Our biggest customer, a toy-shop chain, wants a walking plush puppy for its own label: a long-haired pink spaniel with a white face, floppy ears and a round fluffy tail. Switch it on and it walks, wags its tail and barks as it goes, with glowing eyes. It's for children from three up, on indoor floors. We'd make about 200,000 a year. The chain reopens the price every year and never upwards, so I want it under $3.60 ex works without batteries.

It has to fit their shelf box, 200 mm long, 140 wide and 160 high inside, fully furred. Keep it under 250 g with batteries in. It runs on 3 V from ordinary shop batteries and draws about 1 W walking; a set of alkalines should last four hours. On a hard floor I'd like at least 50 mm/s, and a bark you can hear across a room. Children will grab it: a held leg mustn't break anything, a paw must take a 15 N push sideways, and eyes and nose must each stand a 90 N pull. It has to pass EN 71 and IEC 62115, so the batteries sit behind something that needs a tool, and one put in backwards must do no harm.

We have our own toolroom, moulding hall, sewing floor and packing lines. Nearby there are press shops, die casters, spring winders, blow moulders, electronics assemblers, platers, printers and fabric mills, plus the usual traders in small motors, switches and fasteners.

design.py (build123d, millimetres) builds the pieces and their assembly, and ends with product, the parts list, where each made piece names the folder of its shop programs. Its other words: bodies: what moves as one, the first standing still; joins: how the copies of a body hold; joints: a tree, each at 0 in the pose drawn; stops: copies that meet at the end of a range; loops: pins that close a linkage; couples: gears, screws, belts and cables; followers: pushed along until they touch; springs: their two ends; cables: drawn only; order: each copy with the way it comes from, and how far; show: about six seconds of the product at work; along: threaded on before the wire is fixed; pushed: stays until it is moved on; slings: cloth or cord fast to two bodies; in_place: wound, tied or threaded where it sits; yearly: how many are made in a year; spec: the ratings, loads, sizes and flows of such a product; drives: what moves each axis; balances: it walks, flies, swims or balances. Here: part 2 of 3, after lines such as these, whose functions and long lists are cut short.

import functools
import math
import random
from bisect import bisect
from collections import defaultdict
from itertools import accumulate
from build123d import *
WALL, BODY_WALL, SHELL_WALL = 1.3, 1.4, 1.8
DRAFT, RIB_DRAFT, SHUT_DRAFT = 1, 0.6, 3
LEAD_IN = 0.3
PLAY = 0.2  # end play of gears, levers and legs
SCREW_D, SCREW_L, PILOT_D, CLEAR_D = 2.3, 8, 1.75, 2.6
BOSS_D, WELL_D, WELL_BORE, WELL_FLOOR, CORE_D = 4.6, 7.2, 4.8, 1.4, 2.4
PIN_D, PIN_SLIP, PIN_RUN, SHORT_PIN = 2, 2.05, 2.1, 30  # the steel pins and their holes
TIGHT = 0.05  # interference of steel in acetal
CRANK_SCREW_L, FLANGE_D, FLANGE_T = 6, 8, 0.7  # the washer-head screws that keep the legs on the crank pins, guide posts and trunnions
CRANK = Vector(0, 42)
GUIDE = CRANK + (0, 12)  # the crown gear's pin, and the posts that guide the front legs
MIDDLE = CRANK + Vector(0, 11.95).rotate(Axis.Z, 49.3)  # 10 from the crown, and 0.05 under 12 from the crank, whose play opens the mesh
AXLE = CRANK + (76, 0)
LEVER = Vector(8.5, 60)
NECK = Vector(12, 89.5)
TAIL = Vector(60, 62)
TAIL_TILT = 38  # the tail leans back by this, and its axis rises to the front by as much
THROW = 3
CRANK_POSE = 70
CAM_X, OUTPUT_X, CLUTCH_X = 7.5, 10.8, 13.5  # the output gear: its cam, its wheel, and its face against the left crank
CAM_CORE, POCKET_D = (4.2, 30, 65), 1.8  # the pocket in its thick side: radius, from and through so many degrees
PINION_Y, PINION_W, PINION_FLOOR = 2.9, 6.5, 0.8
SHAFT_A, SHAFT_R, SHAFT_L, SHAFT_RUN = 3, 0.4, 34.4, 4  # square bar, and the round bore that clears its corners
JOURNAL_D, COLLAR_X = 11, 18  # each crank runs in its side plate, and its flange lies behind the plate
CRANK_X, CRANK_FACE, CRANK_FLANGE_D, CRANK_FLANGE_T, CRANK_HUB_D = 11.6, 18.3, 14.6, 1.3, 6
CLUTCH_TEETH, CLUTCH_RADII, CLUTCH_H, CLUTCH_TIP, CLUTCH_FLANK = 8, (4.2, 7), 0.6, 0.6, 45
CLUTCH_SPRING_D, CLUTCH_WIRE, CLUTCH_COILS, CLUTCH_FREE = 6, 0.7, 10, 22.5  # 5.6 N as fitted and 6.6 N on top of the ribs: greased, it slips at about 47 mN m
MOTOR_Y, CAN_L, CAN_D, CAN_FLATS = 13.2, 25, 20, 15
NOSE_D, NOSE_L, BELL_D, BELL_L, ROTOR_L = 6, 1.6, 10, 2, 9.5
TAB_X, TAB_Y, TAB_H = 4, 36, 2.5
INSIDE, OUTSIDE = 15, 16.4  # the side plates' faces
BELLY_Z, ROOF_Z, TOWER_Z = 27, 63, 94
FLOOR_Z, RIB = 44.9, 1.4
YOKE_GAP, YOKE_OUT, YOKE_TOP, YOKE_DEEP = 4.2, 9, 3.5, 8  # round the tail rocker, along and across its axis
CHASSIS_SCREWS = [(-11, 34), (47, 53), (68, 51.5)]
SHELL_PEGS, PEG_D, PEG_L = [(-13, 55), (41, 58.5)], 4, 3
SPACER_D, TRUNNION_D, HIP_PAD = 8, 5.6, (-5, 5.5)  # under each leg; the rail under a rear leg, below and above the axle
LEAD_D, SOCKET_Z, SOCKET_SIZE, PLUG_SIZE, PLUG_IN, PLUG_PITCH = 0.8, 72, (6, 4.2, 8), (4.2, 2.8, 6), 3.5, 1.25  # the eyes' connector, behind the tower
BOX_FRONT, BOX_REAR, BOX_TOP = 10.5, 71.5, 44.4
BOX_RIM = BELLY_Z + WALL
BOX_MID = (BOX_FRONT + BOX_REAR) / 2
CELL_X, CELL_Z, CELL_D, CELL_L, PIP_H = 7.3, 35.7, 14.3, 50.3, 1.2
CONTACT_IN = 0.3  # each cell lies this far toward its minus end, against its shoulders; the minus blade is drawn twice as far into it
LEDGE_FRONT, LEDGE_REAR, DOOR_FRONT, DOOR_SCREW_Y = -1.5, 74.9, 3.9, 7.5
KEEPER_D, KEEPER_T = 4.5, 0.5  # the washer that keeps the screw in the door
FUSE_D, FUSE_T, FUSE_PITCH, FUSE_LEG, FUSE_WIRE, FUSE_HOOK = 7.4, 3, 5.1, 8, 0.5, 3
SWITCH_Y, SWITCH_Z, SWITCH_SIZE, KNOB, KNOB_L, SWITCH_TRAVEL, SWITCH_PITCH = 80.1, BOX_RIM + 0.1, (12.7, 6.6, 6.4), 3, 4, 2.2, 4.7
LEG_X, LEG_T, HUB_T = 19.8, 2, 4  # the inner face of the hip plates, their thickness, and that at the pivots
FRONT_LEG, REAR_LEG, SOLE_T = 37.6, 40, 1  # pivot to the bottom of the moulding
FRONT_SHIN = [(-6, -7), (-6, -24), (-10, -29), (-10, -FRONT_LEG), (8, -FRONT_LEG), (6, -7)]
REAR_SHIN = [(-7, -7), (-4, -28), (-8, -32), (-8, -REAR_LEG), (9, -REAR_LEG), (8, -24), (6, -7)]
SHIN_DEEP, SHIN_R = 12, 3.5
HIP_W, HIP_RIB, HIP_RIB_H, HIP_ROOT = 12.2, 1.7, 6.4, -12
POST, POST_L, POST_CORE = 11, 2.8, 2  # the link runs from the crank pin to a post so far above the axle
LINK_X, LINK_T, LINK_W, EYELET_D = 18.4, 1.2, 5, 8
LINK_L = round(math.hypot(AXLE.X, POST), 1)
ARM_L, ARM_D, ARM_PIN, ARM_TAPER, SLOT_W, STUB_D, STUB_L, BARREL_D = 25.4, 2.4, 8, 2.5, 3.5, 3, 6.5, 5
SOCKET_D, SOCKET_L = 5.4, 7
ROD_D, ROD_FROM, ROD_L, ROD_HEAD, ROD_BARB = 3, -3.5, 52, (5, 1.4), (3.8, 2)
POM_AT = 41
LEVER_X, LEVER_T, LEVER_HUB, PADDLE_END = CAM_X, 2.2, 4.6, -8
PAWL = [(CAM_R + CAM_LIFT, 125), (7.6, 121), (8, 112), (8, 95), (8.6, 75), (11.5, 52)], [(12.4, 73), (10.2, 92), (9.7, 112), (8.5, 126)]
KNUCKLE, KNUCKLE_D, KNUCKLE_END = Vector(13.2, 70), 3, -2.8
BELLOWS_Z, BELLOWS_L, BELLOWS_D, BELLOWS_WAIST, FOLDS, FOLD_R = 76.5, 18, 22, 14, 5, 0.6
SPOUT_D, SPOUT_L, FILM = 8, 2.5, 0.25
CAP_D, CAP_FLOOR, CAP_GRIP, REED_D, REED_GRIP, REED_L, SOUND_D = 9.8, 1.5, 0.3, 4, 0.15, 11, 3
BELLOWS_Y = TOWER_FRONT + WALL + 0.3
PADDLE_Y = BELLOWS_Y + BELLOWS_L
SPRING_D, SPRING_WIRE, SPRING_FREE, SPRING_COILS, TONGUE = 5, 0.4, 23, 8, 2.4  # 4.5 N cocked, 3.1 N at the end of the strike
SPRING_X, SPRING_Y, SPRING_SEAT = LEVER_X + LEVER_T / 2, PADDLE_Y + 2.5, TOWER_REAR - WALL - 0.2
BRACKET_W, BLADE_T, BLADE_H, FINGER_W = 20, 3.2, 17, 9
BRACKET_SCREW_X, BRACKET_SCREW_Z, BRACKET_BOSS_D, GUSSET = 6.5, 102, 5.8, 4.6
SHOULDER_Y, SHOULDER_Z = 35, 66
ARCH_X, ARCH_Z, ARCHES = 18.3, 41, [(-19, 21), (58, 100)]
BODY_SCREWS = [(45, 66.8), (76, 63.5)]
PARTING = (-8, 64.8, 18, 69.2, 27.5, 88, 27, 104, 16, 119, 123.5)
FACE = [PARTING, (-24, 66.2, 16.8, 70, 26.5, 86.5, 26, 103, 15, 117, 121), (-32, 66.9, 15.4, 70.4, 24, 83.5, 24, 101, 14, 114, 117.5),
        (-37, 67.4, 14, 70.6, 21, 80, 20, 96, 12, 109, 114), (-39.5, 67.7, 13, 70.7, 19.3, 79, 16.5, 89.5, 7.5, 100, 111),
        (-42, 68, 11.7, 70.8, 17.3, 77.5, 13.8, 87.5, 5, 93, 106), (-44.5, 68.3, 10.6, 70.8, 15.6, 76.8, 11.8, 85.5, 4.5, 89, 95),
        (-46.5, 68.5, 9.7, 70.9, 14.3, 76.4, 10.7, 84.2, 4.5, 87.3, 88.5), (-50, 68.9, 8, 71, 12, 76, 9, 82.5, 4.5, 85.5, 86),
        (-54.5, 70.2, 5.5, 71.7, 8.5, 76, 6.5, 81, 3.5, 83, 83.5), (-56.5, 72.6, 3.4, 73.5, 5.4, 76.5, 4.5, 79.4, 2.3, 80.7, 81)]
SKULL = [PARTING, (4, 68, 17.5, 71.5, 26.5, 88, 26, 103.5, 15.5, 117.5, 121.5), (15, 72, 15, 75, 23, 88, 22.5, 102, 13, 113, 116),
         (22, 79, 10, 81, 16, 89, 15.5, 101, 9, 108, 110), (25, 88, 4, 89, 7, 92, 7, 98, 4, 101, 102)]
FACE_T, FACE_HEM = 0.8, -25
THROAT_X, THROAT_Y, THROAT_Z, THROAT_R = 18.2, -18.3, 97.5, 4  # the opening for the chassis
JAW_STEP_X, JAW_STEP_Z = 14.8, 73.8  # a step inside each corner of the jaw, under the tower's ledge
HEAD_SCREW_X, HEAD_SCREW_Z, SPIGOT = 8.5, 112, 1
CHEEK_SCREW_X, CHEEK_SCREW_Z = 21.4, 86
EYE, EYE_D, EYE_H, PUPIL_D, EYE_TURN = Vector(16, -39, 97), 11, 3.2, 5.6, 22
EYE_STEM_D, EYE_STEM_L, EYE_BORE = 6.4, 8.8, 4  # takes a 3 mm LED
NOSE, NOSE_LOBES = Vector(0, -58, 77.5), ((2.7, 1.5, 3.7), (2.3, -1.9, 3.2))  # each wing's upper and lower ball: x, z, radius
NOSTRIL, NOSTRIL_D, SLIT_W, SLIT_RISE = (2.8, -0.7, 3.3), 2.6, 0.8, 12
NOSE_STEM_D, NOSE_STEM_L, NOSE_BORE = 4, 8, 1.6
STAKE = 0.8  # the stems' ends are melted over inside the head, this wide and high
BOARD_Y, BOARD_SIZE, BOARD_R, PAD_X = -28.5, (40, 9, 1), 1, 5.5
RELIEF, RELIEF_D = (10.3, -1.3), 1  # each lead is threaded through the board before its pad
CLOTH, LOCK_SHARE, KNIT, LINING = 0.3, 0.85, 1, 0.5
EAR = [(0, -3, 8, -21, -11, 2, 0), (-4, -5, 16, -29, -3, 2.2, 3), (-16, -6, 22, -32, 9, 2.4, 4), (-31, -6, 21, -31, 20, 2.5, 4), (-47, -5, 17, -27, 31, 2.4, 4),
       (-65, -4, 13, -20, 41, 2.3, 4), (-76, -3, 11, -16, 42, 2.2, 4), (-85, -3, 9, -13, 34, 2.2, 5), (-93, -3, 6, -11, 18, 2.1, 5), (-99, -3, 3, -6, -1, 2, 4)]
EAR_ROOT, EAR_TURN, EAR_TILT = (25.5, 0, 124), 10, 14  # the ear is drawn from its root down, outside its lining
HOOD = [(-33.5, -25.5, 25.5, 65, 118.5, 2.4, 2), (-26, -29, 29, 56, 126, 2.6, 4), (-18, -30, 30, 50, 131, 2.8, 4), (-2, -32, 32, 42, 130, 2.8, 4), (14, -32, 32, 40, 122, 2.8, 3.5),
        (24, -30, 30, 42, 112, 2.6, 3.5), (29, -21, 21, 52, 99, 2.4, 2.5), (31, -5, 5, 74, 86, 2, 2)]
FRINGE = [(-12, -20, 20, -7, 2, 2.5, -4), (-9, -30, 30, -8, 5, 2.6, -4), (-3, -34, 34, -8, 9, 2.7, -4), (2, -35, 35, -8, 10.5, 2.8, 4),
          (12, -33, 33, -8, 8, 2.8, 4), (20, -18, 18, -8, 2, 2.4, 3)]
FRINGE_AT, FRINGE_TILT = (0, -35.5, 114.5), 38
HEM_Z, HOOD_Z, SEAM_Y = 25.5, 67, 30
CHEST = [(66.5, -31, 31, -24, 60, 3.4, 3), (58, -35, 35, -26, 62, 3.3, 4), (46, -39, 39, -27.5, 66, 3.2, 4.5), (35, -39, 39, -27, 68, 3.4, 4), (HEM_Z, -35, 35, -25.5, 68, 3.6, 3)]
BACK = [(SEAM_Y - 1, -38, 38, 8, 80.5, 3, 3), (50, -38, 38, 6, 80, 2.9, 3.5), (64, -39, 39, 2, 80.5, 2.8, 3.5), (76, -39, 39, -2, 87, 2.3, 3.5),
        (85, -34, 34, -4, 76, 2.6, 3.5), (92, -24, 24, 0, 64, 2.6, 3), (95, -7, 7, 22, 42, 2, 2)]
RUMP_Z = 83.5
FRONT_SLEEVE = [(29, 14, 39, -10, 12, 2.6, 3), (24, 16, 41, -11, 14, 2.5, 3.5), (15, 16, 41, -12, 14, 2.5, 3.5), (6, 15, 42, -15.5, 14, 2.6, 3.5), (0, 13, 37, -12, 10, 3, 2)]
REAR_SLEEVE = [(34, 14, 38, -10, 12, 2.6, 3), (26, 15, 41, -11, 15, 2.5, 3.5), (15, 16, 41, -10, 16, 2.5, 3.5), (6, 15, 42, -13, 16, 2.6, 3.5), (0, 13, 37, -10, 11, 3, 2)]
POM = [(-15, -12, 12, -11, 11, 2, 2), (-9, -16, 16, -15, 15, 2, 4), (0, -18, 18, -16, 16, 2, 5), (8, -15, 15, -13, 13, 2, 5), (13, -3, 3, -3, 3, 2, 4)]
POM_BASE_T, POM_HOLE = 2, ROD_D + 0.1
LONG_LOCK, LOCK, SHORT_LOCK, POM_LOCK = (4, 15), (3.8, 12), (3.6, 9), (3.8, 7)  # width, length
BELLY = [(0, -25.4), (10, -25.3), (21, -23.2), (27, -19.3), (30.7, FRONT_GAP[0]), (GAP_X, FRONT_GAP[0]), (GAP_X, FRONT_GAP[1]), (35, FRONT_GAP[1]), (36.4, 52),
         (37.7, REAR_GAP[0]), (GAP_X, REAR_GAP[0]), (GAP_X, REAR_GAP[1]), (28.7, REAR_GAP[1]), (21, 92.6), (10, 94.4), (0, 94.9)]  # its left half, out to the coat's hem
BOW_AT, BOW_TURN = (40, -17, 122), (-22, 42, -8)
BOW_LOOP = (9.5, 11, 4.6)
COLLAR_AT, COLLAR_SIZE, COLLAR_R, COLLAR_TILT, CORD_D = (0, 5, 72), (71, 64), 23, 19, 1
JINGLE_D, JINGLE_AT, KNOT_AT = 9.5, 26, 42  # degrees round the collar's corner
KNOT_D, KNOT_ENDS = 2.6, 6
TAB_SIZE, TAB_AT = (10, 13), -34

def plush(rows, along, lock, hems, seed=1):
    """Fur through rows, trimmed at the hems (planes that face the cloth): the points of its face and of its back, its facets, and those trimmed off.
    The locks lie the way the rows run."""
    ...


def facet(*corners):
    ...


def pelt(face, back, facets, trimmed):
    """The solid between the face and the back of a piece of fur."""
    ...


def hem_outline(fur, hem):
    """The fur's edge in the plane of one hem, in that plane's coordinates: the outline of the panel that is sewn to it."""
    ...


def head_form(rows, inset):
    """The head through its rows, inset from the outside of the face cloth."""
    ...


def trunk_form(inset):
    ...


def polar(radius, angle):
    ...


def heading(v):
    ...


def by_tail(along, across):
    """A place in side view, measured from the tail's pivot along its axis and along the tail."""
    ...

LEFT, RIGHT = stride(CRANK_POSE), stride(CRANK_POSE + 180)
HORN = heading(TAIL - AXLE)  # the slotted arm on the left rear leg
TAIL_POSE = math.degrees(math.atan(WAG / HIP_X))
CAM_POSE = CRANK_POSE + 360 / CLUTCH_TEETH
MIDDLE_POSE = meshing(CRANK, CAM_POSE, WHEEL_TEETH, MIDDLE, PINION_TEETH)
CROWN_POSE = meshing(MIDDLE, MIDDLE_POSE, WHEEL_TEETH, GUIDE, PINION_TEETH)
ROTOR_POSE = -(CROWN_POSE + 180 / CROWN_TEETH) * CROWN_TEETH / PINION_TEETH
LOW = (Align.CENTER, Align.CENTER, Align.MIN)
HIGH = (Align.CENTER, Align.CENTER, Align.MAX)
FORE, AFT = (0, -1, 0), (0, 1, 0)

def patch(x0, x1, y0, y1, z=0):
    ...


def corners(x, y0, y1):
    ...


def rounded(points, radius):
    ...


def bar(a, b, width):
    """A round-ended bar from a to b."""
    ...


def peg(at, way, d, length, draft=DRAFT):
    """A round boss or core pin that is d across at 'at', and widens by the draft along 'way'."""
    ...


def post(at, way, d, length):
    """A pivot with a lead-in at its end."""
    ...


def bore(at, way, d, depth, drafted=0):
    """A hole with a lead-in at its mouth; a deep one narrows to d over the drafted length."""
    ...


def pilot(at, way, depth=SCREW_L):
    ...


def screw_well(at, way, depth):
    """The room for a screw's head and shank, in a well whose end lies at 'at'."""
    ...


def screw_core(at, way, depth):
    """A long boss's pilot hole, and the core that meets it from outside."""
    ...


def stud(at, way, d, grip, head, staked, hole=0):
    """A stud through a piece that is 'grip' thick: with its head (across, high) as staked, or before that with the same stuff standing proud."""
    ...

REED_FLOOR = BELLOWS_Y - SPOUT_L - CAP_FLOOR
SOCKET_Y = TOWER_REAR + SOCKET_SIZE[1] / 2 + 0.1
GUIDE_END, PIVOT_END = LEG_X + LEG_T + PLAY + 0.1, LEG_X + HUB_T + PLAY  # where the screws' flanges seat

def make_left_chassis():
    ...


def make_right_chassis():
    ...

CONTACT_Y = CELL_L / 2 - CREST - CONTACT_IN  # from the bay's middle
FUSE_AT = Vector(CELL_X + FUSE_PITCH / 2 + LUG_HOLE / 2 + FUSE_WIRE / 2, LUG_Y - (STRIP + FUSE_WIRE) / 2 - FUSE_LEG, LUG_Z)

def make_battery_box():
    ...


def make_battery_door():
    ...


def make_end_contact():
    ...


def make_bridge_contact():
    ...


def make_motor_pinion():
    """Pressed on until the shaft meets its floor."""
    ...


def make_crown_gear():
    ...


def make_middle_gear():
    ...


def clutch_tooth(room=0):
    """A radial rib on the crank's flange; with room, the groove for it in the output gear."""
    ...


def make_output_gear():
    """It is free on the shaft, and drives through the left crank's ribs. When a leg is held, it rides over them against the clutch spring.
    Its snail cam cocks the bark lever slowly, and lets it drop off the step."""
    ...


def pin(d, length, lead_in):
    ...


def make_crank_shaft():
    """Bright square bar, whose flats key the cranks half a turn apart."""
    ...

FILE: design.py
def make_crank():
    """It goes into its bearing from inside, so that its flange takes any pull on the leg; it is pressed on until the shaft meets its socket's floor.
    Its pin carries the link and the front leg. The screw seats on the pin's end, clear of the leg, and the acetal grips the thread that it forms."""
    up, socket = (0, 0, 1), SHAFT_A - TIGHT
    with BuildPart() as crank:
        add(peg((0, 0, CLUTCH_X), up, CRANK_FLANGE_D, CRANK_FLANGE_T, 0))
        add(post((0, 0, CLUTCH_X), up, JOURNAL_D, CRANK_FACE - CLUTCH_X))
        add(post((0, 0, CLUTCH_X), (0, 0, -1), CRANK_HUB_D, CLUTCH_X - CRANK_X))
        add(post((THROW, 0, CLUTCH_X), up, BOSS_D, PIVOT_END - CLUTCH_X))
        with PolarLocations(0, CLUTCH_TEETH):
            add(clutch_tooth())
        for x, lead_in in ((CRANK_X, LEAD_IN), (CRANK_X + 2 * LEAD_IN, 0), (SHAFT_L / 2, 0)):
            with BuildSketch(Plane.XY.offset(x)):
                RectangleRounded(socket + 2 * lead_in, socket + 2 * lead_in, SHAFT_R + lead_in)
        loft(ruled=True, mode=Mode.SUBTRACT)
        add(pilot((THROW, 0, PIVOT_END), (0, 0, -1), CRANK_SCREW_L + 0.5), mode=Mode.SUBTRACT)
        for angle in (90, 180, 270):
            add(peg(polar(JOURNAL_D / 2 - POCKET_D, angle) + (0, 0, CLUTCH_X + CRANK_FLANGE_T), up, POCKET_D - 0.2, CRANK_FACE - CLUTCH_X), mode=Mode.SUBTRACT)
    return crank.part


def coil(outer, wire, length):
    with BuildPart() as spring:
        Cylinder(outer / 2, length, align=LOW)
        Cylinder(outer / 2 - wire, length, align=LOW, mode=Mode.SUBTRACT)
    return spring.part


def make_clutch_spring():
    """It lies round the shaft, between the right crank and the output gear, so that no bearing takes its thrust."""
    return coil(CLUTCH_SPRING_D, CLUTCH_WIRE, CRANK_X + CAM_X)


# ================================================================ legs
def shin(points, inset):
    with BuildPart() as form:
        extrude(Face(rounded(points, SHIN_R + 0.8).outer_wire().offset_2d(-inset)) if inset else rounded(points, SHIN_R + 0.8), SHIN_DEEP - inset, (0, 0, 1), taper=DRAFT)
        fillet(form.faces().sort_by(Axis.Z)[-1].edges(), SHIN_R - inset)
    return form.part


def hip_ribs(width, top):
    """Along both edges of the hip plate, from the shin to above the pivot, where they slope down to the plate."""
    with BuildPart() as ribs:
        for x in (-width / 2, width / 2 - HIP_RIB):
            extrude(patch(x, x + HIP_RIB, HIP_ROOT, top, LEG_T), HIP_RIB_H - LEG_T, (0, 0, 1), taper=RIB_DRAFT)
        split(bisect_by=Plane((0, top, LEG_T + 0.5), z_dir=(0, HIP_RIB_H - LEG_T, top)), keep=Keep.BOTTOM)
    return ribs.part


def leg(points, top, pivot, arms, posts, openings, left):
    """A hollow shin and paw under a ribbed hip plate, which is thicker at its pivot."""
    outer, room, ribs = shin(points, 0), shin(points, SHELL_WALL), hip_ribs(HIP_W, top)
    plate, half = bar((0, HIP_ROOT), (0, top), HIP_W), FLANGE_D / 2 + 0.3
    with BuildPart() as part:
        add(outer)
        for arm in [plate, *arms]:
            extrude(arm, LEG_T, (0, 0, 1))
        extrude(patch(-half - 1, half + 1, -half, half, LEG_T), HUB_T - LEG_T, (0, 0, 1), taper=DRAFT)
        add([ribs, *posts])
        add([room, bore((0, 0, 0), (0, 0, 1), pivot + PLAY, HUB_T), *openings], mode=Mode.SUBTRACT)
        if not left:
            mirror(about=Plane.XY, mode=Mode.REPLACE)
    return part.part


def slot(a, b, width):
    """Through a hip plate, with a lead-in at its inner face."""
    with BuildPart() as opening:
        extrude(bar(a, b, width), HUB_T, (0, 0, 1))
        extrude(bar(a, b, width + 2 * LEAD_IN), 2 * LEAD_IN, (0, 0, 1), taper=45)
    return opening.part


def front_leg(left):
    near, far = (GUIDE - CRANK).Y - THROW - PLAY, (GUIDE - CRANK).Y + THROW + PLAY
    return leg(FRONT_SHIN, far - 1.4, BOSS_D, [], [], [slot((0, near), (0, far), BOSS_D + PLAY)], left)


def post_core():
    return peg((0, POST, -POST_L), (0, 0, 1), POST_CORE, POST_L + LEG_T)


def rear_leg(left):
    """Its post for the link points inward, so that the link is shut in between leg and chassis."""
    arms, openings = [], [post_core()]
    if left:  # the slotted arm that wags the tail
        reach = (TAIL - AXLE).length
        arms.append(bar((0, 0), polar(reach + 3, HORN), SLOT_W + 4))
        openings.append(slot(polar(reach - 2, HORN), polar(reach + 3, HORN), SLOT_W))
    return leg(REAR_SHIN, POST - 2, TRUNNION_D, arms, [post((0, POST, 0), (0, 0, -1), BOSS_D, POST_L)], openings, left)


def make_left_front_leg():
    return front_leg(True)


def make_right_front_leg():
    return front_leg(False)


def make_left_rear_leg():
    return rear_leg(True)


def make_right_rear_leg():
    return rear_leg(False)


LINK_SIDE = [(x, -y / 2) for x, y in ((-EYELET_D / 2, EYELET_D), (EYELET_D / 2, EYELET_D), (EYELET_D + 1, LINK_W))]
LINK_SIDE += [(LINK_L - x, y) for x, y in LINK_SIDE[::-1]]
LINK_OUTLINE, LINK_R = LINK_SIDE + [(x, -y) for x, y in LINK_SIDE[::-1]], EYELET_D / 2 - 0.1


def make_side_link():
    """A flat strip that is loaded in its own plane; it goes in either way round."""
    with BuildPart() as link:
        extrude(rounded(LINK_OUTLINE, LINK_R), LINK_T, (0, 0, 1))
        with Locations((0, 0), (LINK_L, 0)):
            Cylinder((BOSS_D + PLAY) / 2, LINK_T, align=LOW, mode=Mode.SUBTRACT)
    return link.part


# ================================================================ tail
def make_tail_rocker():
    """Turns about y; the pin on its arm reaches through the left rear leg's slot, and still does at the ends of the wag."""
    with BuildPart() as rocker:
        Cylinder(BARREL_D / 2, 2 * (YOKE_GAP - PLAY), rotation=(90, 0, 0))
        Cylinder(STUB_D / 2, 2 * STUB_L - 0.6, rotation=(90, 0, 0))
        add(peg((ARM_L - ARM_PIN, 0, 0), (-1, 0, 0), ARM_D, ARM_L - ARM_PIN, ARM_TAPER))
        add(post((ARM_L - ARM_PIN, 0, 0), (1, 0, 0), ARM_D, ARM_PIN))
        for end in (SOCKET_L, ROD_FROM):
            add(peg((0, 0, end), (0, 0, -end), SOCKET_D, abs(end)))
        add(bore((0, 0, ROD_FROM), (0, 0, 1), ROD_D, SOCKET_L - ROD_FROM, SOCKET_L - ROD_FROM), mode=Mode.SUBTRACT)
    return rocker.part


def make_tail_rod():
    """A soft stalk that bends double under a hand and springs back. It is drawn through the rocker until its barb snaps out; its head takes a pull on the tail."""
    r, grip = ROD_D / 2, SOCKET_L - ROD_FROM
    with BuildPart() as rod:
        with BuildSketch(Plane.XZ):
            with BuildLine():
                Polyline((0, ROD_L), (0, -ROD_HEAD[1]), (ROD_HEAD[0] / 2, -ROD_HEAD[1]), (ROD_HEAD[0] / 2, 0), (r, 0), (r, grip),
                         (ROD_BARB[0] / 2, grip), (ROD_BARB[0] / 2, grip + 0.4), (r, grip + ROD_BARB[1]), (r, ROD_L - r))
                RadiusArc((r, ROD_L - r), (0, ROD_L), -r)
            make_face()
        revolve(axis=Axis.Z)
    return rod.part


# ================================================================ barker and neck
def make_bark_lever():
    """Its pawl trails on the cam. When that drops off the step, the spring throws the paddle's edge against the bellows, and the knuckle tosses the head.
    The strike takes about 15 ms, at some 80 mL/s and over 1 kPa. A hand on the head only holds the spring back."""
    up, down = (0, 0, 1), (0, 0, -1)
    paddle, back, knuckle = PADDLE_Y - LEVER.X, SPRING_Y - LEVER.X, KNUCKLE - LEVER
    seat = BELLOWS_Z - LEVER.Y
    knee, top, crown = seat - 10, seat + 1, seat + SPRING_D / 2 + 0.3
    under, over = ([tuple(CRANK - LEVER + polar(*p))[:2] for p in edge] for edge in PAWL)
    with BuildPart() as lever:
        with BuildSketch(Plane.XY.offset(LEVER_X)):
            Polygon(*under, (1.8, -1.8), (knuckle.X + 1, knuckle.Y), (back, seat - 3.5), (back, crown), (paddle + 0.8, crown), (paddle, top), (paddle, knee - 3), (-2.2, -1), *over, align=None)
            Circle(LEVER_HUB / 2 + 0.3)
            with Locations(knuckle):
                Circle(KNUCKLE_D / 2 + 0.3)
            with Locations((back + 0.5, seat)):  # the spring's seat
                Rectangle(3, TONGUE)
        extrude(amount=LEVER_T)
        add(peg((0, 0, PADDLE_END), up, LEVER_HUB - 0.4, LEVER_X - PADDLE_END))
        fin = [(paddle, top), (paddle, knee), (-1.9, 0.6), (-0.5, 1.3), (paddle + 1.6, knee + 0.4), (paddle + 1.6, top)]
        extrude(facet(*((*p, LEVER_X) for p in fin[::-1])), LEVER_X - PADDLE_END - 0.5, down, taper=RIB_DRAFT)
        add(peg(knuckle + (0, 0, KNUCKLE_END), up, KNUCKLE_D - 0.15, LEVER_X - KNUCKLE_END))
        web = [knuckle * share + polar(side * RIB / 2, heading(knuckle) + 90) + (0, 0, LEVER_X) for share, side in ((0.1, 1), (1, 1), (1, -1), (0.1, -1))]
        extrude(facet(*web), LEVER_X - KNUCKLE_END - 0.5, down, taper=RIB_DRAFT)
        add(bore((0, 0, PADDLE_END), up, PIN_RUN, LEVER_X + LEVER_T - PADDLE_END, LEVER_X - PADDLE_END - 2), mode=Mode.SUBTRACT)
    return lever.part


def bellows_form(inset):
    """The spout is on -z, and the lever presses on the flat top: about 2 N over 4.4 mm, for 1.1 cm3 of air."""
    pitch, crest, waist = BELLOWS_L / FOLDS, BELLOWS_D / 2, BELLOWS_WAIST / 2
    folds = [(crest if k % 2 else waist, k * pitch / 2 + edge) for k in range(1, 2 * FOLDS) for edge in (-FOLD_R, FOLD_R)]
    with BuildPart() as form:
        with BuildSketch(Plane.XZ) as profile:
            Polygon((-3, -SPOUT_L - 3), (SPOUT_D / 2, -SPOUT_L - 3), (SPOUT_D / 2, 0), (waist, 0), *folds, (waist, BELLOWS_L), (-3, BELLOWS_L), align=None)
            fillet([v for v in profile.vertices() if v.X > waist - 0.1], FOLD_R)
            if inset:
                offset(amount=-inset)
            split(bisect_by=Plane.YZ)
        revolve(axis=Axis.Z)
    return form.part


def make_bellows():
    outer, room = bellows_form(0), bellows_form(FILM)
    with BuildPart() as bellows:
        add(outer)
        add(room, mode=Mode.SUBTRACT)
        split(bisect_by=Plane.XY.offset(-SPOUT_L))
    return bellows.part


def make_reed_cap():
    """It grips the spout's outside, which the blow mould sizes. The spout's wall comes out about 1.3 thick, and its bore still clears the reed."""
    with BuildPart() as cap:
        Cylinder(CAP_D / 2, CAP_FLOOR + SPOUT_L - PLAY, align=LOW)
        add(bore((0, 0, CAP_FLOOR + SPOUT_L - PLAY), (0, 0, -1), SPOUT_D - CAP_GRIP, SPOUT_L - PLAY), mode=Mode.SUBTRACT)
        add(bore((0, 0, 0), (0, 0, 1), REED_D - REED_GRIP, CAP_FLOOR), mode=Mode.SUBTRACT)
    return cap.part


def make_return_spring():
    return coil(SPRING_D, SPRING_WIRE, SPRING_SEAT - SPRING_Y)


def make_neck_bracket():
    """The head's weight holds its finger against the lever's knuckle. A hand on the head is taken by the chin on the body below, and by the jaw's steps on the chassis above."""
    face, reach = (KNUCKLE - NECK).X - KNUCKLE_D / 2, (NECK - KNUCKLE).Y + 1.1
    with BuildPart() as bracket:
        add(peg((0, 0, BRACKET_W / 2), (0, 0, -1), LEVER_HUB, BRACKET_W / 2))
        extrude(patch(-BLADE_T / 2 - 0.1, BLADE_T / 2 + 0.1, 1.2, BLADE_H), BRACKET_W / 2 - 0.5, (0, 0, 1), taper=RIB_DRAFT)
        with BuildSketch():
            Polygon((face - 1.6, -1), (face - 1.6, -reach), (face, -reach), (face, -reach + 5), (1.8, -1), align=None)
        extrude(amount=FINGER_W / 2, dir=(0, 0, 1), taper=RIB_DRAFT)
        screw = Vector(-BLADE_T, BRACKET_SCREW_Z - NECK.Y, BRACKET_SCREW_X)  # slots for the head's two screws
        add(peg(screw, (1, 0, 0), CLEAR_D, 2 * BLADE_T, 0), mode=Mode.SUBTRACT)
        extrude(patch(-BLADE_T, BLADE_T, screw.Y - CLEAR_D / 2, screw.Y + CLEAR_D / 2, screw.Z), BRACKET_W / 4, (0, 0, 1), taper=-DRAFT, mode=Mode.SUBTRACT)
        add(bore((0, 0, BRACKET_W / 2), (0, 0, -1), PIN_SLIP, BRACKET_W / 2, BRACKET_W / 2 - 3), mode=Mode.SUBTRACT)
        mirror(about=Plane.XY)
    return bracket.part


# ================================================================ body and head shells: each is a form less its hollow
@functools.cache
def body_shell(left):
    """Drawn as the left half, open at the belly, the shoulders and the legs."""
    up = (0, 0, 1)
    with BuildPart() as keep:
        extrude(facet((-40, BELLY_Z), (110, BELLY_Z), (110, 90), (SHOULDER_Y, 90), (SHOULDER_Y, SHOULDER_Z), (-40, SHOULDER_Z)), 35, up, taper=SHUT_DRAFT)
        for y0, y1 in ARCHES:
            extrude(Pos(0, 0, ARCH_X) * rounded([(y0, 0), (y1, 0), (y1, ARCH_Z), (y0, ARCH_Z)], 4), 20, up, taper=-SHUT_DRAFT, mode=Mode.SUBTRACT)
        for at in BODY_SCREWS:
            add((screw_core if left else screw_well)((*at, 0), up, 35), mode=Mode.SUBTRACT)
    with BuildPart() as form:
        add(trunk_form(0))
        add(keep.part, mode=Mode.INTERSECT)
    with BuildPart() as hollow:
        add(trunk_form(BODY_WALL))
        for at in BODY_SCREWS:
            add(peg((*at, 0), up, BOSS_D if left else WELL_D, 35), mode=Mode.SUBTRACT)
        for at in SHELL_PEGS:
            add(peg((*at, OUTSIDE), up, PEG_D + 3, 20) - bore((*at, OUTSIDE), up, PEG_D - 0.1, 20, 20), mode=Mode.SUBTRACT)
        extrude(facet(*(by_tail(a, b) for a, b in ((-3, 10), (3, 10), (3, 26), (-3, 26)))), 10, up, taper=SHUT_DRAFT)  # the tail's slot
    return form.part, hollow.part


def body_half(left):
    form, hollow = body_shell(left)
    with BuildPart() as shell:
        add(form)
        add(hollow, mode=Mode.SUBTRACT)
        if not left:
            mirror(about=Plane.XY, mode=Mode.REPLACE)
    return shell.part


def make_left_body_shell():
    return body_half(True)


def make_right_body_shell():
    return body_half(False)


EYES = [EYE, Vector(-EYE.X, EYE.Y, EYE.Z)]
HEAD_SCREWS = [Vector(x, PARTING[0], HEAD_SCREW_Z) for x in (HEAD_SCREW_X, -HEAD_SCREW_X)]
CHEEK_SCREWS = [Vector(x, PARTING[0], CHEEK_SCREW_Z) for x in (CHEEK_SCREW_X, -CHEEK_SCREW_X)]
BRACKET_SCREWS = [Vector(x, NECK.X + BLADE_T / 2 + 0.05, BRACKET_SCREW_Z) for x in (BRACKET_SCREW_X, -BRACKET_SCREW_X)]
SKIN = FACE_T + 0.05
STEMS = [*((at + (0, EYE_STEM_L - STAKE, 0), EYE_STEM_D) for at in EYES), (NOSE + (0, NOSE_STEM_L - STAKE, 0), NOSE_STEM_D)]  # where their staked heads seat


def throat(way, length):
    """The opening in the head for the chassis' tower."""
    top = THROAT_Z if way == AFT else 80
    outline = Plane.XZ.offset(-PARTING[0]) * rounded(corners(THROAT_X, 55, top), THROAT_R)
    return Solid.extrude_taper(outline if outline.normal_at().Y * way[1] > 0 else -outline, Vector(way) * length, DRAFT)


def to_cheek(at, way, width):
    """A boss or a well that runs out sideways into the shell's wall, and widens along 'way'."""
    section = Plane(at, x_dir=(math.copysign(1, at.X), 0, 0), z_dir=way) * bar((0, 0), (10, 0), width).face()
    return Solid.extrude_taper(section if section.normal_at().dot(Vector(way)) > 0 else -section, Vector(way) * 36, -DRAFT)


def jaw_step(way):
    """It runs forward from the throat, until it ends in the narrowing jaw."""
    section = Plane.XZ.offset(-THROAT_Y - 1) * patch(*sorted((way * JAW_STEP_X, way * 30)), 60, JAW_STEP_Z)
    return Solid.extrude_taper(section, Vector(FORE) * 30, -DRAFT)


@functools.cache
def front_head():
    with BuildPart() as holes:
        for at, d in STEMS:
            add(peg(at, FORE, d + 0.1, 20))
        for at in HEAD_SCREWS:
            add(screw_core(at + (0, SPIGOT, 0), FORE, 40))
        for at in CHEEK_SCREWS:
            add(screw_core(at, FORE, 40))
    with BuildPart() as form:
        add(head_form(tuple(FACE), SKIN))
        for at in HEAD_SCREWS:
            add(peg(at + (0, SPIGOT, 0), FORE, BOSS_D, SPIGOT))
        add(holes.part, mode=Mode.SUBTRACT)
    with BuildPart() as hollow:
        add(head_form(tuple(FACE), SKIN + SHELL_WALL))
        add([jaw_step(way) for way in (1, -1)], mode=Mode.SUBTRACT)
        add(throat(FORE, PARTING[0] - THROAT_Y))
        for at, d in STEMS:
            add(peg(at, FORE, d + 2.6, 20), mode=Mode.SUBTRACT)
        for at in HEAD_SCREWS:
            add(peg(at + (0, SPIGOT, 0), FORE, BOSS_D, 40), mode=Mode.SUBTRACT)
        for at in CHEEK_SCREWS:
            add(to_cheek(at, FORE, BOSS_D), mode=Mode.SUBTRACT)
        add(peg((0, BOARD_Y, EYE.Z), FORE, BOSS_D, 20), mode=Mode.SUBTRACT)
        add(pilot((0, BOARD_Y, EYE.Z), FORE, SCREW_L + 2))
    return form.part, hollow.part


@functools.cache
def rear_head():
    with BuildPart() as form:
        add(head_form(tuple(SKULL), SKIN))
        for at in HEAD_SCREWS:
            add(screw_well(at + (0, SPIGOT, 0), AFT, 40), mode=Mode.SUBTRACT)
        for at in CHEEK_SCREWS:
            add([to_cheek(at + (0, SHELL_WALL, 0), AFT, WELL_BORE), peg(at, AFT, CLEAR_D, SHELL_WALL, 0)], mode=Mode.SUBTRACT)
    with BuildPart() as hollow:
        add(head_form(tuple(SKULL), SKIN + SHELL_WALL))
        add(throat(AFT, 34))
        for at in HEAD_SCREWS:
            add(peg(at, AFT, WELL_D, 40), mode=Mode.SUBTRACT)
            add(peg(at, AFT, BOSS_D + 0.15, SPIGOT, 0))
        for at in CHEEK_SCREWS:
            add(to_cheek(at, AFT, WELL_D + 0.4), mode=Mode.SUBTRACT)
        # a rib ties the bracket's bosses to both cheeks, and a gusset stiffens each against a pull on the face
        ribs = [corners(30, BRACKET_SCREW_Z - RIB / 2, BRACKET_SCREW_Z + RIB / 2),
                *([(at.X + x, z) for x, z in corners(RIB / 2, at.Z - GUSSET, at.Z + GUSSET)] for at in BRACKET_SCREWS)]
        for rib in ribs:
            extrude(Plane.XZ.offset(-BRACKET_SCREWS[0].Y - PLAY) * facet(*rib), 12, AFT, taper=-RIB_DRAFT, mode=Mode.SUBTRACT)
        for at in BRACKET_SCREWS:
            add(peg(at, AFT, BRACKET_BOSS_D, 20), mode=Mode.SUBTRACT)
            add(pilot(at, AFT, SCREW_L - BLADE_T + 0.6))
    return form.part, hollow.part


def head_half(form, hollow):
    with BuildPart() as shell:
        add(form)
        add(hollow, mode=Mode.SUBTRACT)
    return shell.part


def make_front_head_shell():
    return head_half(*front_head())


def make_rear_head_shell():
    return head_half(*rear_head())


# ================================================================ eyes and nose
def stem(d, length, core, staked):
    """Hollow; as staked it ends at z = -length."""
    with BuildPart() as form:
        add(peg((0, 0, STAKE - length), (0, 0, 1), d, length + 1))
        add(stud((0, 0, STAKE - length), (0, 0, -1), d, 0, (d + 2 * STAKE, STAKE), staked, core))
    return form.part


def eye_lens(staked):
    """The lens is turned outward on its stem, and the LED shines into the stem."""
    with BuildPart() as lens:
        for radius, top, foot, rim in ((EYE_D / 2, EYE_H - 1, 0.9, 0.5), (PUPIL_D / 2, EYE_H, EYE_H - 1.5, 0.1)):  # iris, pupil
            with BuildSketch(Plane.XZ):
                with BuildLine():
                    Polyline((0, top), (0, 0), (radius, 0), (radius - rim, foot))
                    TangentArc((0, top), (radius - rim, foot), tangent=(1, 0))
                make_face()
            revolve(axis=Axis.Z)
    with BuildPart() as eye:
        add(stem(EYE_STEM_D, EYE_STEM_L, EYE_BORE, staked))
        split(bisect_by=Plane.XY.rotated((0, EYE_TURN, 0)), keep=Keep.BOTTOM)
        add(Rot(0, EYE_TURN, 0) * lens.part)
        add(peg((0, 0, 0.2), (0, 0, -1), EYE_BORE, 2 * EYE_STEM_L), mode=Mode.SUBTRACT)
    return eye.part


def make_eye():
    return eye_lens(True)


def nose_wing():
    """A tall lobe, with its nostril and the slit that runs out from it."""
    (*top, big), (*foot, small) = NOSE_LOBES
    axis = Vector(top) - Vector(foot)
    lean = math.degrees(math.asin((small - big) / axis.length))
    frame = Pos(foot) * Rot(0, 0, heading(axis))
    with BuildPart() as wing:
        with BuildSketch():
            with BuildLine(frame):
                lower, upper = CenterArc((0, 0), small, 90 - lean, 90 + lean), CenterArc((axis.length, 0), big, 0, 90 - lean)
                Line(upper @ 1, lower @ 0)
                Line(lower @ 1, upper @ 0)
            make_face()
        revolve(axis=Axis((*foot, 0), axis))
        with Locations(NOSTRIL):
            Sphere(NOSTRIL_D / 2, mode=Mode.SUBTRACT)
        floor = facet((0, 0, -0.6), (2, 0, -1.3), (4, 0, -3), (4, 0, 1), (0, 0, 1))
        extrude(Pos(NOSTRIL) * Rot(0, 0, SLIT_RISE) * floor, SLIT_W / 2, both=True, mode=Mode.SUBTRACT)
    return wing.part


def nose_button(staked):
    """Two wings, and the groove between them."""
    wing = nose_wing()
    with BuildPart() as nose:
        add([wing, wing.mirror(Plane.YZ)])
        split(bisect_by=Plane.XY.offset(-1.5))
        add(stem(NOSE_STEM_D, NOSE_STEM_L, NOSE_BORE, staked))
        for x, y, top in ((0, 0, 1.2), (3.6, 2.2, 1.4), (-3.6, 2.2, 1.4), (2.9, -2.4, 0.6), (-2.9, -2.4, 0.6)):  # cored from behind
            add(peg((x, y, top), (0, 0, -1), NOSE_BORE, 2 * NOSE_STEM_L), mode=Mode.SUBTRACT)
    return nose.part


def make_nose():
    return nose_button(True)


def make_eye_board():
    with BuildPart() as board:
        with BuildSketch():
            RectangleRounded(*BOARD_SIZE[:2], BOARD_R)
            Circle(CLEAR_D / 2, mode=Mode.SUBTRACT)
            with Locations(RELIEF, (-RELIEF[0], RELIEF[1])):
                Circle(RELIEF_D / 2, mode=Mode.SUBTRACT)
        extrude(amount=BOARD_SIZE[2])
    return board.part


# ================================================================ fur and cloth
def hem(**at):
    """The plane at x, y or z that keeps what lies beyond it; x_to, y_to and z_to keep what lies before."""
    (name, value), = at.items()
    plane = {"x": Plane.YZ, "y": Plane.ZX, "z": Plane.XY}[name[0]].offset(value)
    return -plane if name.endswith("_to") else plane

FUR = {"chest": (CHEST, "z", LOCK, [hem(z=HEM_Z), hem(z_to=CHEST[0][0]), hem(y_to=SEAM_Y + 1)]),
       "back": (BACK, "y", LOCK, [hem(z=HEM_Z), hem(y=BACK[0][0]), hem(z_to=RUMP_Z)], 17),
       "hood": (HOOD, "y", LOCK, [hem(y=HOOD[0][0]), hem(z=HOOD_Z)], 67),
       "fringe": (FRINGE, "y", SHORT_LOCK, [hem(z=0)], 5),
       "ear": (EAR, "z", LONG_LOCK, [hem(x=0)]),
       "front sleeve": (FRONT_SLEEVE, "z", SHORT_LOCK, [hem(x=LEG_X), hem(z=0), hem(z_to=FRONT_SLEEVE[0][0])], 2),
       "rear sleeve": (REAR_SLEEVE, "z", SHORT_LOCK, [hem(x=LEG_X), hem(z=0), hem(z_to=REAR_SLEEVE[0][0])]),
       "pom-pom": (POM, "z", POM_LOCK, [hem(z=POM[0][0])])}


@functools.cache
def fur(name):
    return plush(*FUR[name])


@functools.cache
def fur_solid(name):
    return pelt(*fur(name))


def fur_piece(name, left=True):
    with BuildPart() as piece:
        add(fur_solid(name) if left else fur_solid(name).mirror(Plane.YZ))
    return piece.part


def make_chest_fur():
    return fur_piece("chest")


def make_back_fur():
    return fur_piece("back")


def make_hood_fur():
    return fur_piece("hood")


def make_fringe_fur():
    return fur_piece("fringe")


def make_left_ear():
    return fur_piece("ear")


def make_right_ear():
    return fur_piece("ear", False)


def make_left_front_sleeve():
    return fur_piece("front sleeve")


def make_right_front_sleeve():
    return fur_piece("front sleeve", False)


def make_left_rear_sleeve():
    return fur_piece("rear sleeve")


def make_right_rear_sleeve():
    return fur_piece("rear sleeve", False)


def make_pom_pom():
    return fur_piece("pom-pom")


FACE_HOLES = [*((at, EYE_STEM_D + 0.4) for at in EYES), (NOSE, NOSE_STEM_D + 0.5)]


def make_face_cloth():
    with BuildPart() as cloth:
        add(head_form(tuple(FACE), 0))
        add(head_form(tuple(FACE), FACE_T), mode=Mode.SUBTRACT)
        split(bisect_by=hem(y_to=FACE_HEM))
        for at, d in FACE_HOLES:
            add(peg(at + (0, 4, 0), FORE, d, 10, 0), mode=Mode.SUBTRACT)
    return cloth.part


def panel(outline, windows=(), thickness=KNIT):
    with BuildPart() as piece:
        extrude(facet(*outline), thickness, (0, 0, 1))
        for window in windows:
            extrude(facet(*window), thickness, (0, 0, 1), mode=Mode.SUBTRACT)
    return piece.part


BELLY_OUTLINE = BELLY + [(-x, y) for x, y in BELLY[-2:0:-1]]
BELLY_WINDOWS = [corners(INSIDE + PLAY, DOOR_FRONT - 3, BOX_REAR + 1), corners(5, SWITCH_Y - 3, SWITCH_Y + 3)]
TAB_OUTLINE = [(-TAB_SIZE[0] / 2, TAB_SIZE[1] / 2), *(tuple(polar(TAB_SIZE[0] / 2, a) + (0, (TAB_SIZE[0] - TAB_SIZE[1]) / 2))[:2] for a in range(180, 361, 15)), (TAB_SIZE[0] / 2, TAB_SIZE[1] / 2)]


def inner_panel(name):
    return hem_outline(fur(name), hem(x=LEG_X))


def sole(name):
    return hem_outline(fur(name), hem(z=0))


def ear_outline():
    return hem_outline(fur("ear"), hem(x=0))


def pom_outline():
    return hem_outline(fur("pom-pom"), hem(z=POM[0][0]))


def make_ear_lining():
    return panel(ear_outline(), thickness=LINING)


def make_pom_pom_base():
    with BuildPart() as base:
        add(panel(pom_outline(), thickness=POM_BASE_T))
        Cylinder(POM_HOLE / 2, POM_BASE_T, align=LOW, mode=Mode.SUBTRACT)
    return base.part


def make_belly_panel():
    return panel(BELLY_OUTLINE, BELLY_WINDOWS)


def make_front_leg_panel():
    return panel(inner_panel("front sleeve"))


def make_rear_leg_panel():
    return panel(inner_panel("rear sleeve"))


def make_front_sole():
    return panel(sole("front sleeve"), thickness=SOLE_T)


def make_rear_sole():
    return panel(sole("rear sleeve"), thickness=SOLE_T)


def make_throat_tab():
    return panel(TAB_OUTLINE)


# ================================================================ bought parts
def make_motor():
    with BuildPart() as motor:
        Cylinder(CAN_D / 2, CAN_L, align=HIGH)
        Box(CAN_D, CAN_FLATS, CAN_L, align=HIGH, mode=Mode.INTERSECT)
        Cylinder(NOSE_D / 2, NOSE_L, align=LOW)
        with Locations((0, 0, -CAN_L)):
            Cylinder(BELL_D / 2, BELL_L, align=HIGH)
        with Locations(*[(x, CAN_FLATS / 2 + TAB_H / 2, MOTOR_Y - TAB_Y) for x in (TAB_X, -TAB_X)]):  # solder tabs
            Box(2, TAB_H, 0.4)
        with Locations((0, 0, NOSE_L)):
            Cylinder(PIN_SLIP / 2, CAN_L, align=HIGH, mode=Mode.SUBTRACT)
    return motor.part


def make_motor_shaft():
    with BuildPart() as shaft:
        with Locations((0, 0, ROTOR_L)):
            Cylinder(PIN_D / 2, ROTOR_L + CAN_L - NOSE_L - 0.1, align=HIGH)
        chamfer(shaft.edges().sort_by(Axis.Z)[-1], 0.2)
    return shaft.part


def make_capacitor():
    """A ceramic disc, its legs spread to the motor's tabs."""
    with BuildPart() as capacitor:
        with Locations((0, 2.6)):
            Cylinder(2, 2)
        fillet(capacitor.edges().filter_by(GeomType.CIRCLE), 0.8)
        for side in (1, -1):
            extrude(Pos(0, 0, -0.25) * bar((side * 0.8, 2), (side * TAB_X, 0), 0.5), 0.5)
    return capacitor.part


def make_switch():
    length, width, height = SWITCH_SIZE
    with BuildPart() as case:
        Box(length, width, height, align=LOW)
        Box(KNOB + SWITCH_TRAVEL, KNOB + 0.1, 0.5, align=LOW, mode=Mode.SUBTRACT)
        with Locations((0, 0, 0.5)):
            Box(length - 1, KNOB + 1, 1.6, align=LOW, mode=Mode.SUBTRACT)
        with Locations(*[(k * SWITCH_PITCH, 0, height) for k in (-1, 0, 1)]):
            Box(0.8, 1.2, 3, align=LOW)
    return case.part


def make_switch_knob():
    with BuildPart() as knob:
        with Locations((0, 0, 0.55)):
            Box(KNOB, KNOB, KNOB_L + 0.55, align=HIGH)
            Box(KNOB + 3, KNOB + 0.9, 1.5, align=LOW)
    return knob.part


def make_cell():
    with BuildPart() as cell:
        Cylinder(CELL_D / 2, CELL_L - PIP_H, align=LOW)
        fillet(cell.edges().filter_by(GeomType.CIRCLE), 0.5)
        Cylinder(2.55, CELL_L, align=LOW)
    return cell.part


def make_short_pin():
    return pin(PIN_D, SHORT_PIN, PLAY)


def tapping_screw(length, head):
    """The head's outline from its rim inward; it has a cross recess."""
    with BuildPart() as screw:
        with BuildSketch(Plane.XZ):
            Polygon((0, -length), (0.25, -length), (SCREW_D / 2, 1.84 - length), (SCREW_D / 2, 0), *head, (1.45, 1.9), (0, 1.9), align=None)
        revolve(axis=Axis.Z)
        with Locations((0, 0, 1.9)):
            for turn in (0, 90):
                Box(2.3, 0.5, 1, rotation=(0, 0, turn), align=HIGH, mode=Mode.SUBTRACT)
    return screw.part


def make_screw():
    return tapping_screw(SCREW_L, [(2.2, 0), (2.2, 1.1)])


def make_crank_screw():
    return tapping_screw(CRANK_SCREW_L, [(FLANGE_D / 2, 0), (FLANGE_D / 2, FLANGE_T), (2.2, FLANGE_T)])


def make_screw_keeper():
    with BuildPart() as washer:
        Cylinder(KEEPER_D / 2, KEEPER_T, align=LOW)
        Cylinder(SCREW_D / 2, KEEPER_T, align=LOW, mode=Mode.SUBTRACT)
    return washer.part


def make_fuse():
    """A resettable disc that lies flat; the end of one leg is bent down along the plus contact's lug."""
    with BuildPart() as fuse:
        Cylinder(FUSE_D / 2, FUSE_T)
        fillet(fuse.edges().filter_by(GeomType.CIRCLE), 1)
        add([peg((side * FUSE_PITCH / 2, 0, 0), AFT, FUSE_WIRE, FUSE_LEG, 0) for side in (1, -1)])
        add(peg((-FUSE_PITCH / 2, FUSE_LEG, FUSE_WIRE), (0, 0, -1), FUSE_WIRE + 0.02, FUSE_HOOK + FUSE_WIRE, 0))
    return fuse.part


def make_reed():
    """A squeaker insert: a tube with a tongue over its trough."""
    with BuildPart() as reed:
        Cylinder(REED_D / 2, REED_L, align=LOW)
        chamfer(reed.edges().sort_by(Axis.Z)[-1], LEAD_IN)
        Cylinder(1.1, REED_L - 1, align=LOW, mode=Mode.SUBTRACT)
        with Locations((0, 0.35, REED_L - 3)):
            Box(REED_D, 0.5, 5, mode=Mode.SUBTRACT)
    return reed.part


def plug_section(grip=0):
    """Two corners are cut, so that it goes in one way only."""
    with BuildSketch() as section:
        Rectangle(PLUG_SIZE[0] - grip, PLUG_SIZE[1] - grip)
        chamfer(section.vertices().group_by(Axis.Y)[-1], 0.7)
    return section.sketch


def make_eye_socket():
    section = Pos(0, 0, SOCKET_SIZE[2] - PLUG_IN) * plug_section(TIGHT)
    with BuildPart() as socket:
        Box(*SOCKET_SIZE, align=LOW)
        extrude(section, PLUG_IN, (0, 0, 1), mode=Mode.SUBTRACT)
    return socket.part


def make_eye_plug():
    section = plug_section()
    with BuildPart() as plug:
        extrude(section, PLUG_SIZE[2], (0, 0, 1))
    return plug.part


def make_bow():
    """Two loops, two tails and the knot, all of ribbon; it lies in xy, and its loops run along y."""
    length, width, height = BOW_LOOP
    with BuildPart() as bow:
        for way in (1, -1):
            with BuildSketch(Plane.YZ):
                with Locations((way * length / 2, 1.5)):
                    Ellipse(length / 2 + CLOTH / 2, height / 2)
                    Ellipse(length / 2 - CLOTH / 2, height / 2 - CLOTH, mode=Mode.SUBTRACT)
            extrude(amount=width / 2, both=True)
        with BuildSketch(Plane.XY.offset(1.5)):
            Polygon((1.4, 0), (width / 2, length + 1), (-width / 2, length + 1), (-1.4, 0), (-width / 2, -length - 1), (width / 2, -length - 1), align=None)
        extrude(amount=height, both=True, mode=Mode.INTERSECT)
        for way in (1, -1):
            extrude(facet((1, 0, 0.6), (10, way * 2.5, 0.6), (8.5, way * 5, 0.6), (9.5, way * 8, 0.6), (1, way * 1.5, 0.6)), CLOTH, (0, 0, 1))
        with BuildSketch(Plane.XZ):
            with Locations((0, 1.5)):
                Circle(2.1)
                Circle(2.1 - CLOTH, mode=Mode.SUBTRACT)
        extrude(amount=1.7, both=True)
    return bow.part


def on_collar(angle):
    """A place on the collar's left front corner."""
    return Pos(COLLAR_SIZE[0] / 2 - COLLAR_R, COLLAR_R - COLLAR_SIZE[1] / 2) * Rot(0, 0, angle) * Pos(0, -COLLAR_R)


def make_collar():
    """A cord that is knotted beside the bell, and tacked to the coat so that it stays on the neck."""
    knot = on_collar(KNOT_AT)
    with BuildPart() as cord:
        with BuildSketch(mode=Mode.PRIVATE) as course:
            RectangleRounded(*COLLAR_SIZE, COLLAR_R)
        path = course.sketch.wire()
        sweep(Face(Wire.make_circle(CORD_D / 2, Plane(path @ 0, z_dir=path % 0))), path)
        with Locations(knot):
            Sphere(KNOT_D / 2)
        add([knot * peg((0, 0, 0), way, CORD_D, KNOT_ENDS, 0) for way in ((2, -1.5, -1), (0.4, -1.5, -2))])
    return cord.part


def make_bell():
    """A jingle bell with crossed slits; the origin is in its loop."""
    with BuildPart() as bell:
        with Locations((0, 0, -JINGLE_D / 2 - 1)):
            Sphere(JINGLE_D / 2)
        Torus(1.2, 0.4, rotation=(0, 90, 0))
        with Locations((0, 0, -JINGLE_D / 2 - 1)):
            Sphere(JINGLE_D / 2 - 0.3, mode=Mode.SUBTRACT)
        with Locations((0, 0, -JINGLE_D - 1)):
            for turn in (45, 135):
                Box(JINGLE_D + 1, 0.9, JINGLE_D - 2, rotation=(0, 0, turn), mode=Mode.SUBTRACT)
    return bell.part


# ================================================================ assembly
def side(at=(0, 0), x=0, turn=0, flip=False):
    """The place of a piece that is drawn in side view: its origin at (y, z) and x, turned about x; flipped, its Z points to the right."""
    return Location(Plane.YZ) * Pos(*tuple(at)[:2], x) * Rot(0, 0, turn) * Rot(180 * flip, 0, 0)


def point(at, x=0):
    return [x, *tuple(at)[:2]]


def on_leg(at, turn, length):
    """The place of a leg's cloth, which is drawn from the bottom of the moulding up."""
    return Pos(point(at)) * Rot(turn, 0, 0) * Pos(0, 0, -length)


FRONT_PAWS = [on_leg(s[0], s[1], FRONT_LEG) for s in (LEFT, RIGHT)]
REAR_PAWS = [on_leg(AXLE, s[3], REAR_LEG) for s in (LEFT, RIGHT)]
PANELS = [side(x=LEG_X - KNIT), side(x=-LEG_X)]
SOLES = [Pos(0, 0, -SOLE_T), Rot(0, 180, 0)]
EARS = [Rot(0, 0, -way * EAR_TURN) * Pos(way * EAR_ROOT[0], *EAR_ROOT[1:]) * Rot(0, -way * EAR_TILT, 0) for way in (1, -1)]
FORWARD = Rot(90, 0, 0)
MOTOR = Pos(0, MOTOR_Y, GUIDE.Y)
ROCKER = Pos(point(TAIL)) * Rot(-TAIL_TILT, 0, 0) * Rot(0, -TAIL_POSE, 0)
COLLAR = Pos(COLLAR_AT) * Rot(COLLAR_TILT, 0, 0)
JINGLE = COLLAR * on_collar(JINGLE_AT) * Rot(-92, 0, 0)
BELLOWS = Pos(0, BELLOWS_Y, BELLOWS_Z) * Rot(-90, 0, 0)
BOARD_BACK = BOARD_Y + BOARD_SIZE[2]
PLUG_Z = SOCKET_Z + SOCKET_SIZE[2] - PLUG_IN

if __name__ == "__main__":
    screw, short_pin, crank, link = make_screw(), make_short_pin(), make_crank(), make_side_link()
    cell, end_contact, eye, crank_screw, bow, lining = make_cell(), make_end_contact(), make_eye(), make_crank_screw(), make_bow(), make_ear_lining()
    front_panel, rear_panel, front_sole, rear_sole = make_front_leg_panel(), make_rear_leg_panel(), make_front_sole(), make_rear_sole()
    assembly = Compound(children=[
        side() * make_left_chassis(),  # Left chassis-1
        side() * make_right_chassis(),  # Right chassis-1
        *[side(at, -WELL_FLOOR, flip=True) * screw for at in CHASSIS_SCREWS],  # Screw
        *[side(at, -WELL_FLOOR, flip=True) * screw for at in BODY_SCREWS],  # Screw
        *[Pos(at - (0, BLADE_T + 0.1, 0)) * FORWARD * screw for at in BRACKET_SCREWS],  # Screw
        *[Pos(at + (0, SPIGOT + WELL_FLOOR, 0)) * Rot(-90, 0, 0) * screw for at in HEAD_SCREWS],  # Screw
        Pos(0, BOARD_BACK, EYE.Z) * Rot(-90, 0, 0) * screw,  # Screw-10
        Pos(0, DOOR_SCREW_Y, BELLY_Z) * Rot(180, 0, 0) * screw,  # Screw-11
        *[Pos(at + (0, SHELL_WALL, 0)) * Rot(-90, 0, 0) * screw for at in CHEEK_SCREWS],  # Screw
        *[side(at, -SHORT_PIN / 2) * short_pin for at in (MIDDLE, LEVER, NECK, GUIDE)],  # Short pin
        Pos() * make_battery_box(),  # Battery box-1
        Pos() * make_battery_door(),  # Battery door-1
        Pos(0, DOOR_SCREW_Y, BOX_RIM) * make_screw_keeper(),  # Screw keeper-1
        Pos(FUSE_AT) * make_fuse(),  # Fuse-1
        Pos(0, BOX_MID - CONTACT_Y, BOX_TOP) * Rot(0, 0, 180) * make_bridge_contact(),  # Bridge contact-1
        *[Pos(x, BOX_MID + CONTACT_Y, BOX_TOP) * end_contact for x in (CELL_X, -CELL_X)],  # End contact
        *[Pos(way * CELL_X, BOX_MID - way * (CELL_L / 2 + CONTACT_IN), CELL_Z) * Rot(-way * 90, 0, 0) * cell for way in (1, -1)],  # Cell
        Pos(0, SWITCH_Y, SWITCH_Z) * make_switch(),  # Switch-1
        Pos(SWITCH_TRAVEL / 2, SWITCH_Y, SWITCH_Z) * make_switch_knob(),  # Switch knob-1
        MOTOR * FORWARD * make_motor(),  # Motor-1
        MOTOR * FORWARD * make_motor_shaft(),  # Motor shaft-1
        Pos(0, TAB_Y - 0.45, GUIDE.Y + CAN_FLATS / 2 + TAB_H - 0.5) * FORWARD * make_capacitor(),  # Capacitor-1
        Pos(0, PINION_Y + PINION_W, GUIDE.Y) * Rot(0, ROTOR_POSE, 0) * FORWARD * make_motor_pinion(),  # Motor pinion-1
        side(GUIDE, 0, CROWN_POSE) * make_crown_gear(),  # Crown gear-1
        side(MIDDLE, 0, MIDDLE_POSE) * make_middle_gear(),  # Middle gear-1
        side(CRANK, 0, CAM_POSE) * make_output_gear(),  # Output gear-1
        side(CRANK, -CRANK_X) * make_clutch_spring(),  # Clutch spring-1
        side(CRANK, -SHAFT_L / 2, CRANK_POSE) * make_crank_shaft(),  # Crank shaft-1
        side(CRANK, 0, CRANK_POSE) * crank,  # Crank-1
        side(CRANK, 0, CRANK_POSE + 180, True) * crank,  # Crank-2
        *[side(pose[0], way * PIVOT_END, flip=way < 0) * crank_screw for pose, way in ((LEFT, 1), (RIGHT, -1))],  # Crank screw
        *[side(at, way * end, flip=way < 0) * crank_screw for at, end in ((GUIDE, GUIDE_END), (AXLE, PIVOT_END)) for way in (1, -1)],  # Crank screw
        side(LEFT[0], LEG_X, LEFT[1]) * make_left_front_leg(),  # Left front leg-1
        side(RIGHT[0], -LEG_X, RIGHT[1]) * make_right_front_leg(),  # Right front leg-1
        side(AXLE, LEG_X, LEFT[3]) * make_left_rear_leg(),  # Left rear leg-1
        side(AXLE, -LEG_X, RIGHT[3]) * make_right_rear_leg(),  # Right rear leg-1
        side(LEFT[0], LINK_X, heading(LEFT[2] - LEFT[0])) * link,  # Side link-1
        side(RIGHT[0], -LINK_X, heading(RIGHT[2] - RIGHT[0]), True) * link,  # Side link-2
        ROCKER * make_tail_rocker(),  # Tail rocker-1
        ROCKER * Pos(0, 0, ROD_FROM) * make_tail_rod(),  # Tail rod-1
        side(LEVER) * make_bark_lever(),  # Bark lever-1
        BELLOWS * make_bellows(),  # Bellows-1
        BELLOWS * Pos(0, 0, REED_FLOOR - BELLOWS_Y) * make_reed_cap(),  # Reed cap-1
        BELLOWS * Pos(0, 0, REED_FLOOR - BELLOWS_Y) * make_reed(),  # Reed-1
        Pos(SPRING_X, SPRING_Y, BELLOWS_Z) * Rot(-90, 0, 0) * make_return_spring(),  # Return spring-1
        Pos(0, SOCKET_Y, SOCKET_Z) * make_eye_socket(),  # Eye socket-1
        Pos(0, SOCKET_Y, PLUG_Z) * make_eye_plug(),  # Eye plug-1
        side(NECK) * make_neck_bracket(),  # Neck bracket-1
        side() * make_left_body_shell(),  # Left body shell-1
        side() * make_right_body_shell(),  # Right body shell-1
        Pos() * make_front_head_shell(),  # Front head shell-1
        Pos() * make_rear_head_shell(),  # Rear head shell-1
        Pos(0, BOARD_BACK, EYE.Z) * FORWARD * make_eye_board(),  # Eye board-1
        *[Pos(at) * FORWARD * Rot(0, 0, turn) * eye for at, turn in zip(EYES, (15, 165))],  # Eye
        Pos(NOSE) * FORWARD * make_nose(),  # Nose-1
        Pos() * make_face_cloth(),  # Face cloth-1
        Pos(0, TAB_AT, FACE[2][1] - KNIT) * make_throat_tab(),  # Throat tab-1
        Pos() * make_hood_fur(),  # Hood fur-1
        Pos(FRINGE_AT) * Rot(FRINGE_TILT, 0, 0) * make_fringe_fur(),  # Fringe fur-1
        EARS[0] * make_left_ear(),  # Left ear-1
        EARS[1] * make_right_ear(),  # Right ear-1
        *[ear * side(x=x) * lining for ear, x in zip(EARS, (-LINING, 0))],  # Ear lining
        Pos(BOW_AT) * Rot(*BOW_TURN) * bow,  # Bow-1
        Pos(-BOW_AT[0], *BOW_AT[1:]) * Rot(BOW_TURN[0], -BOW_TURN[1], 180 - BOW_TURN[2]) * bow,  # Bow-2
        Pos() * make_chest_fur(),  # Chest fur-1
        Pos() * make_back_fur(),  # Back fur-1
        Pos(0, 0, BELLY_Z - KNIT) * make_belly_panel(),  # Belly panel-1
        ROCKER * Pos(0, 0, POM_AT) * make_pom_pom(),  # Pom-pom-1
        ROCKER * Pos(0, 0, POM_AT + POM[0][0] - POM_BASE_T) * make_pom_pom_base(),  # Pom-pom base-1
        FRONT_PAWS[0] * make_left_front_sleeve(),  # Left front sleeve-1
        FRONT_PAWS[1] * make_right_front_sleeve(),  # Right front sleeve-1
        REAR_PAWS[0] * make_left_rear_sleeve(),  # Left rear sleeve-1
        REAR_PAWS[1] * make_right_rear_sleeve(),  # Right rear sleeve-1
        *[paw * place * front_panel for paw, place in zip(FRONT_PAWS, PANELS)],  # Front leg panel
        *[paw * place * rear_panel for paw, place in zip(REAR_PAWS, PANELS)],  # Rear leg panel
        *[paw * place * front_sole for paw, place in zip(FRONT_PAWS, SOLES)],  # Front sole
        *[paw * place * rear_sole for paw, place in zip(REAR_PAWS, SOLES)],  # Rear sole
        COLLAR * make_collar(),  # Collar-1
        JINGLE * make_bell(),  # Bell-1
    ])
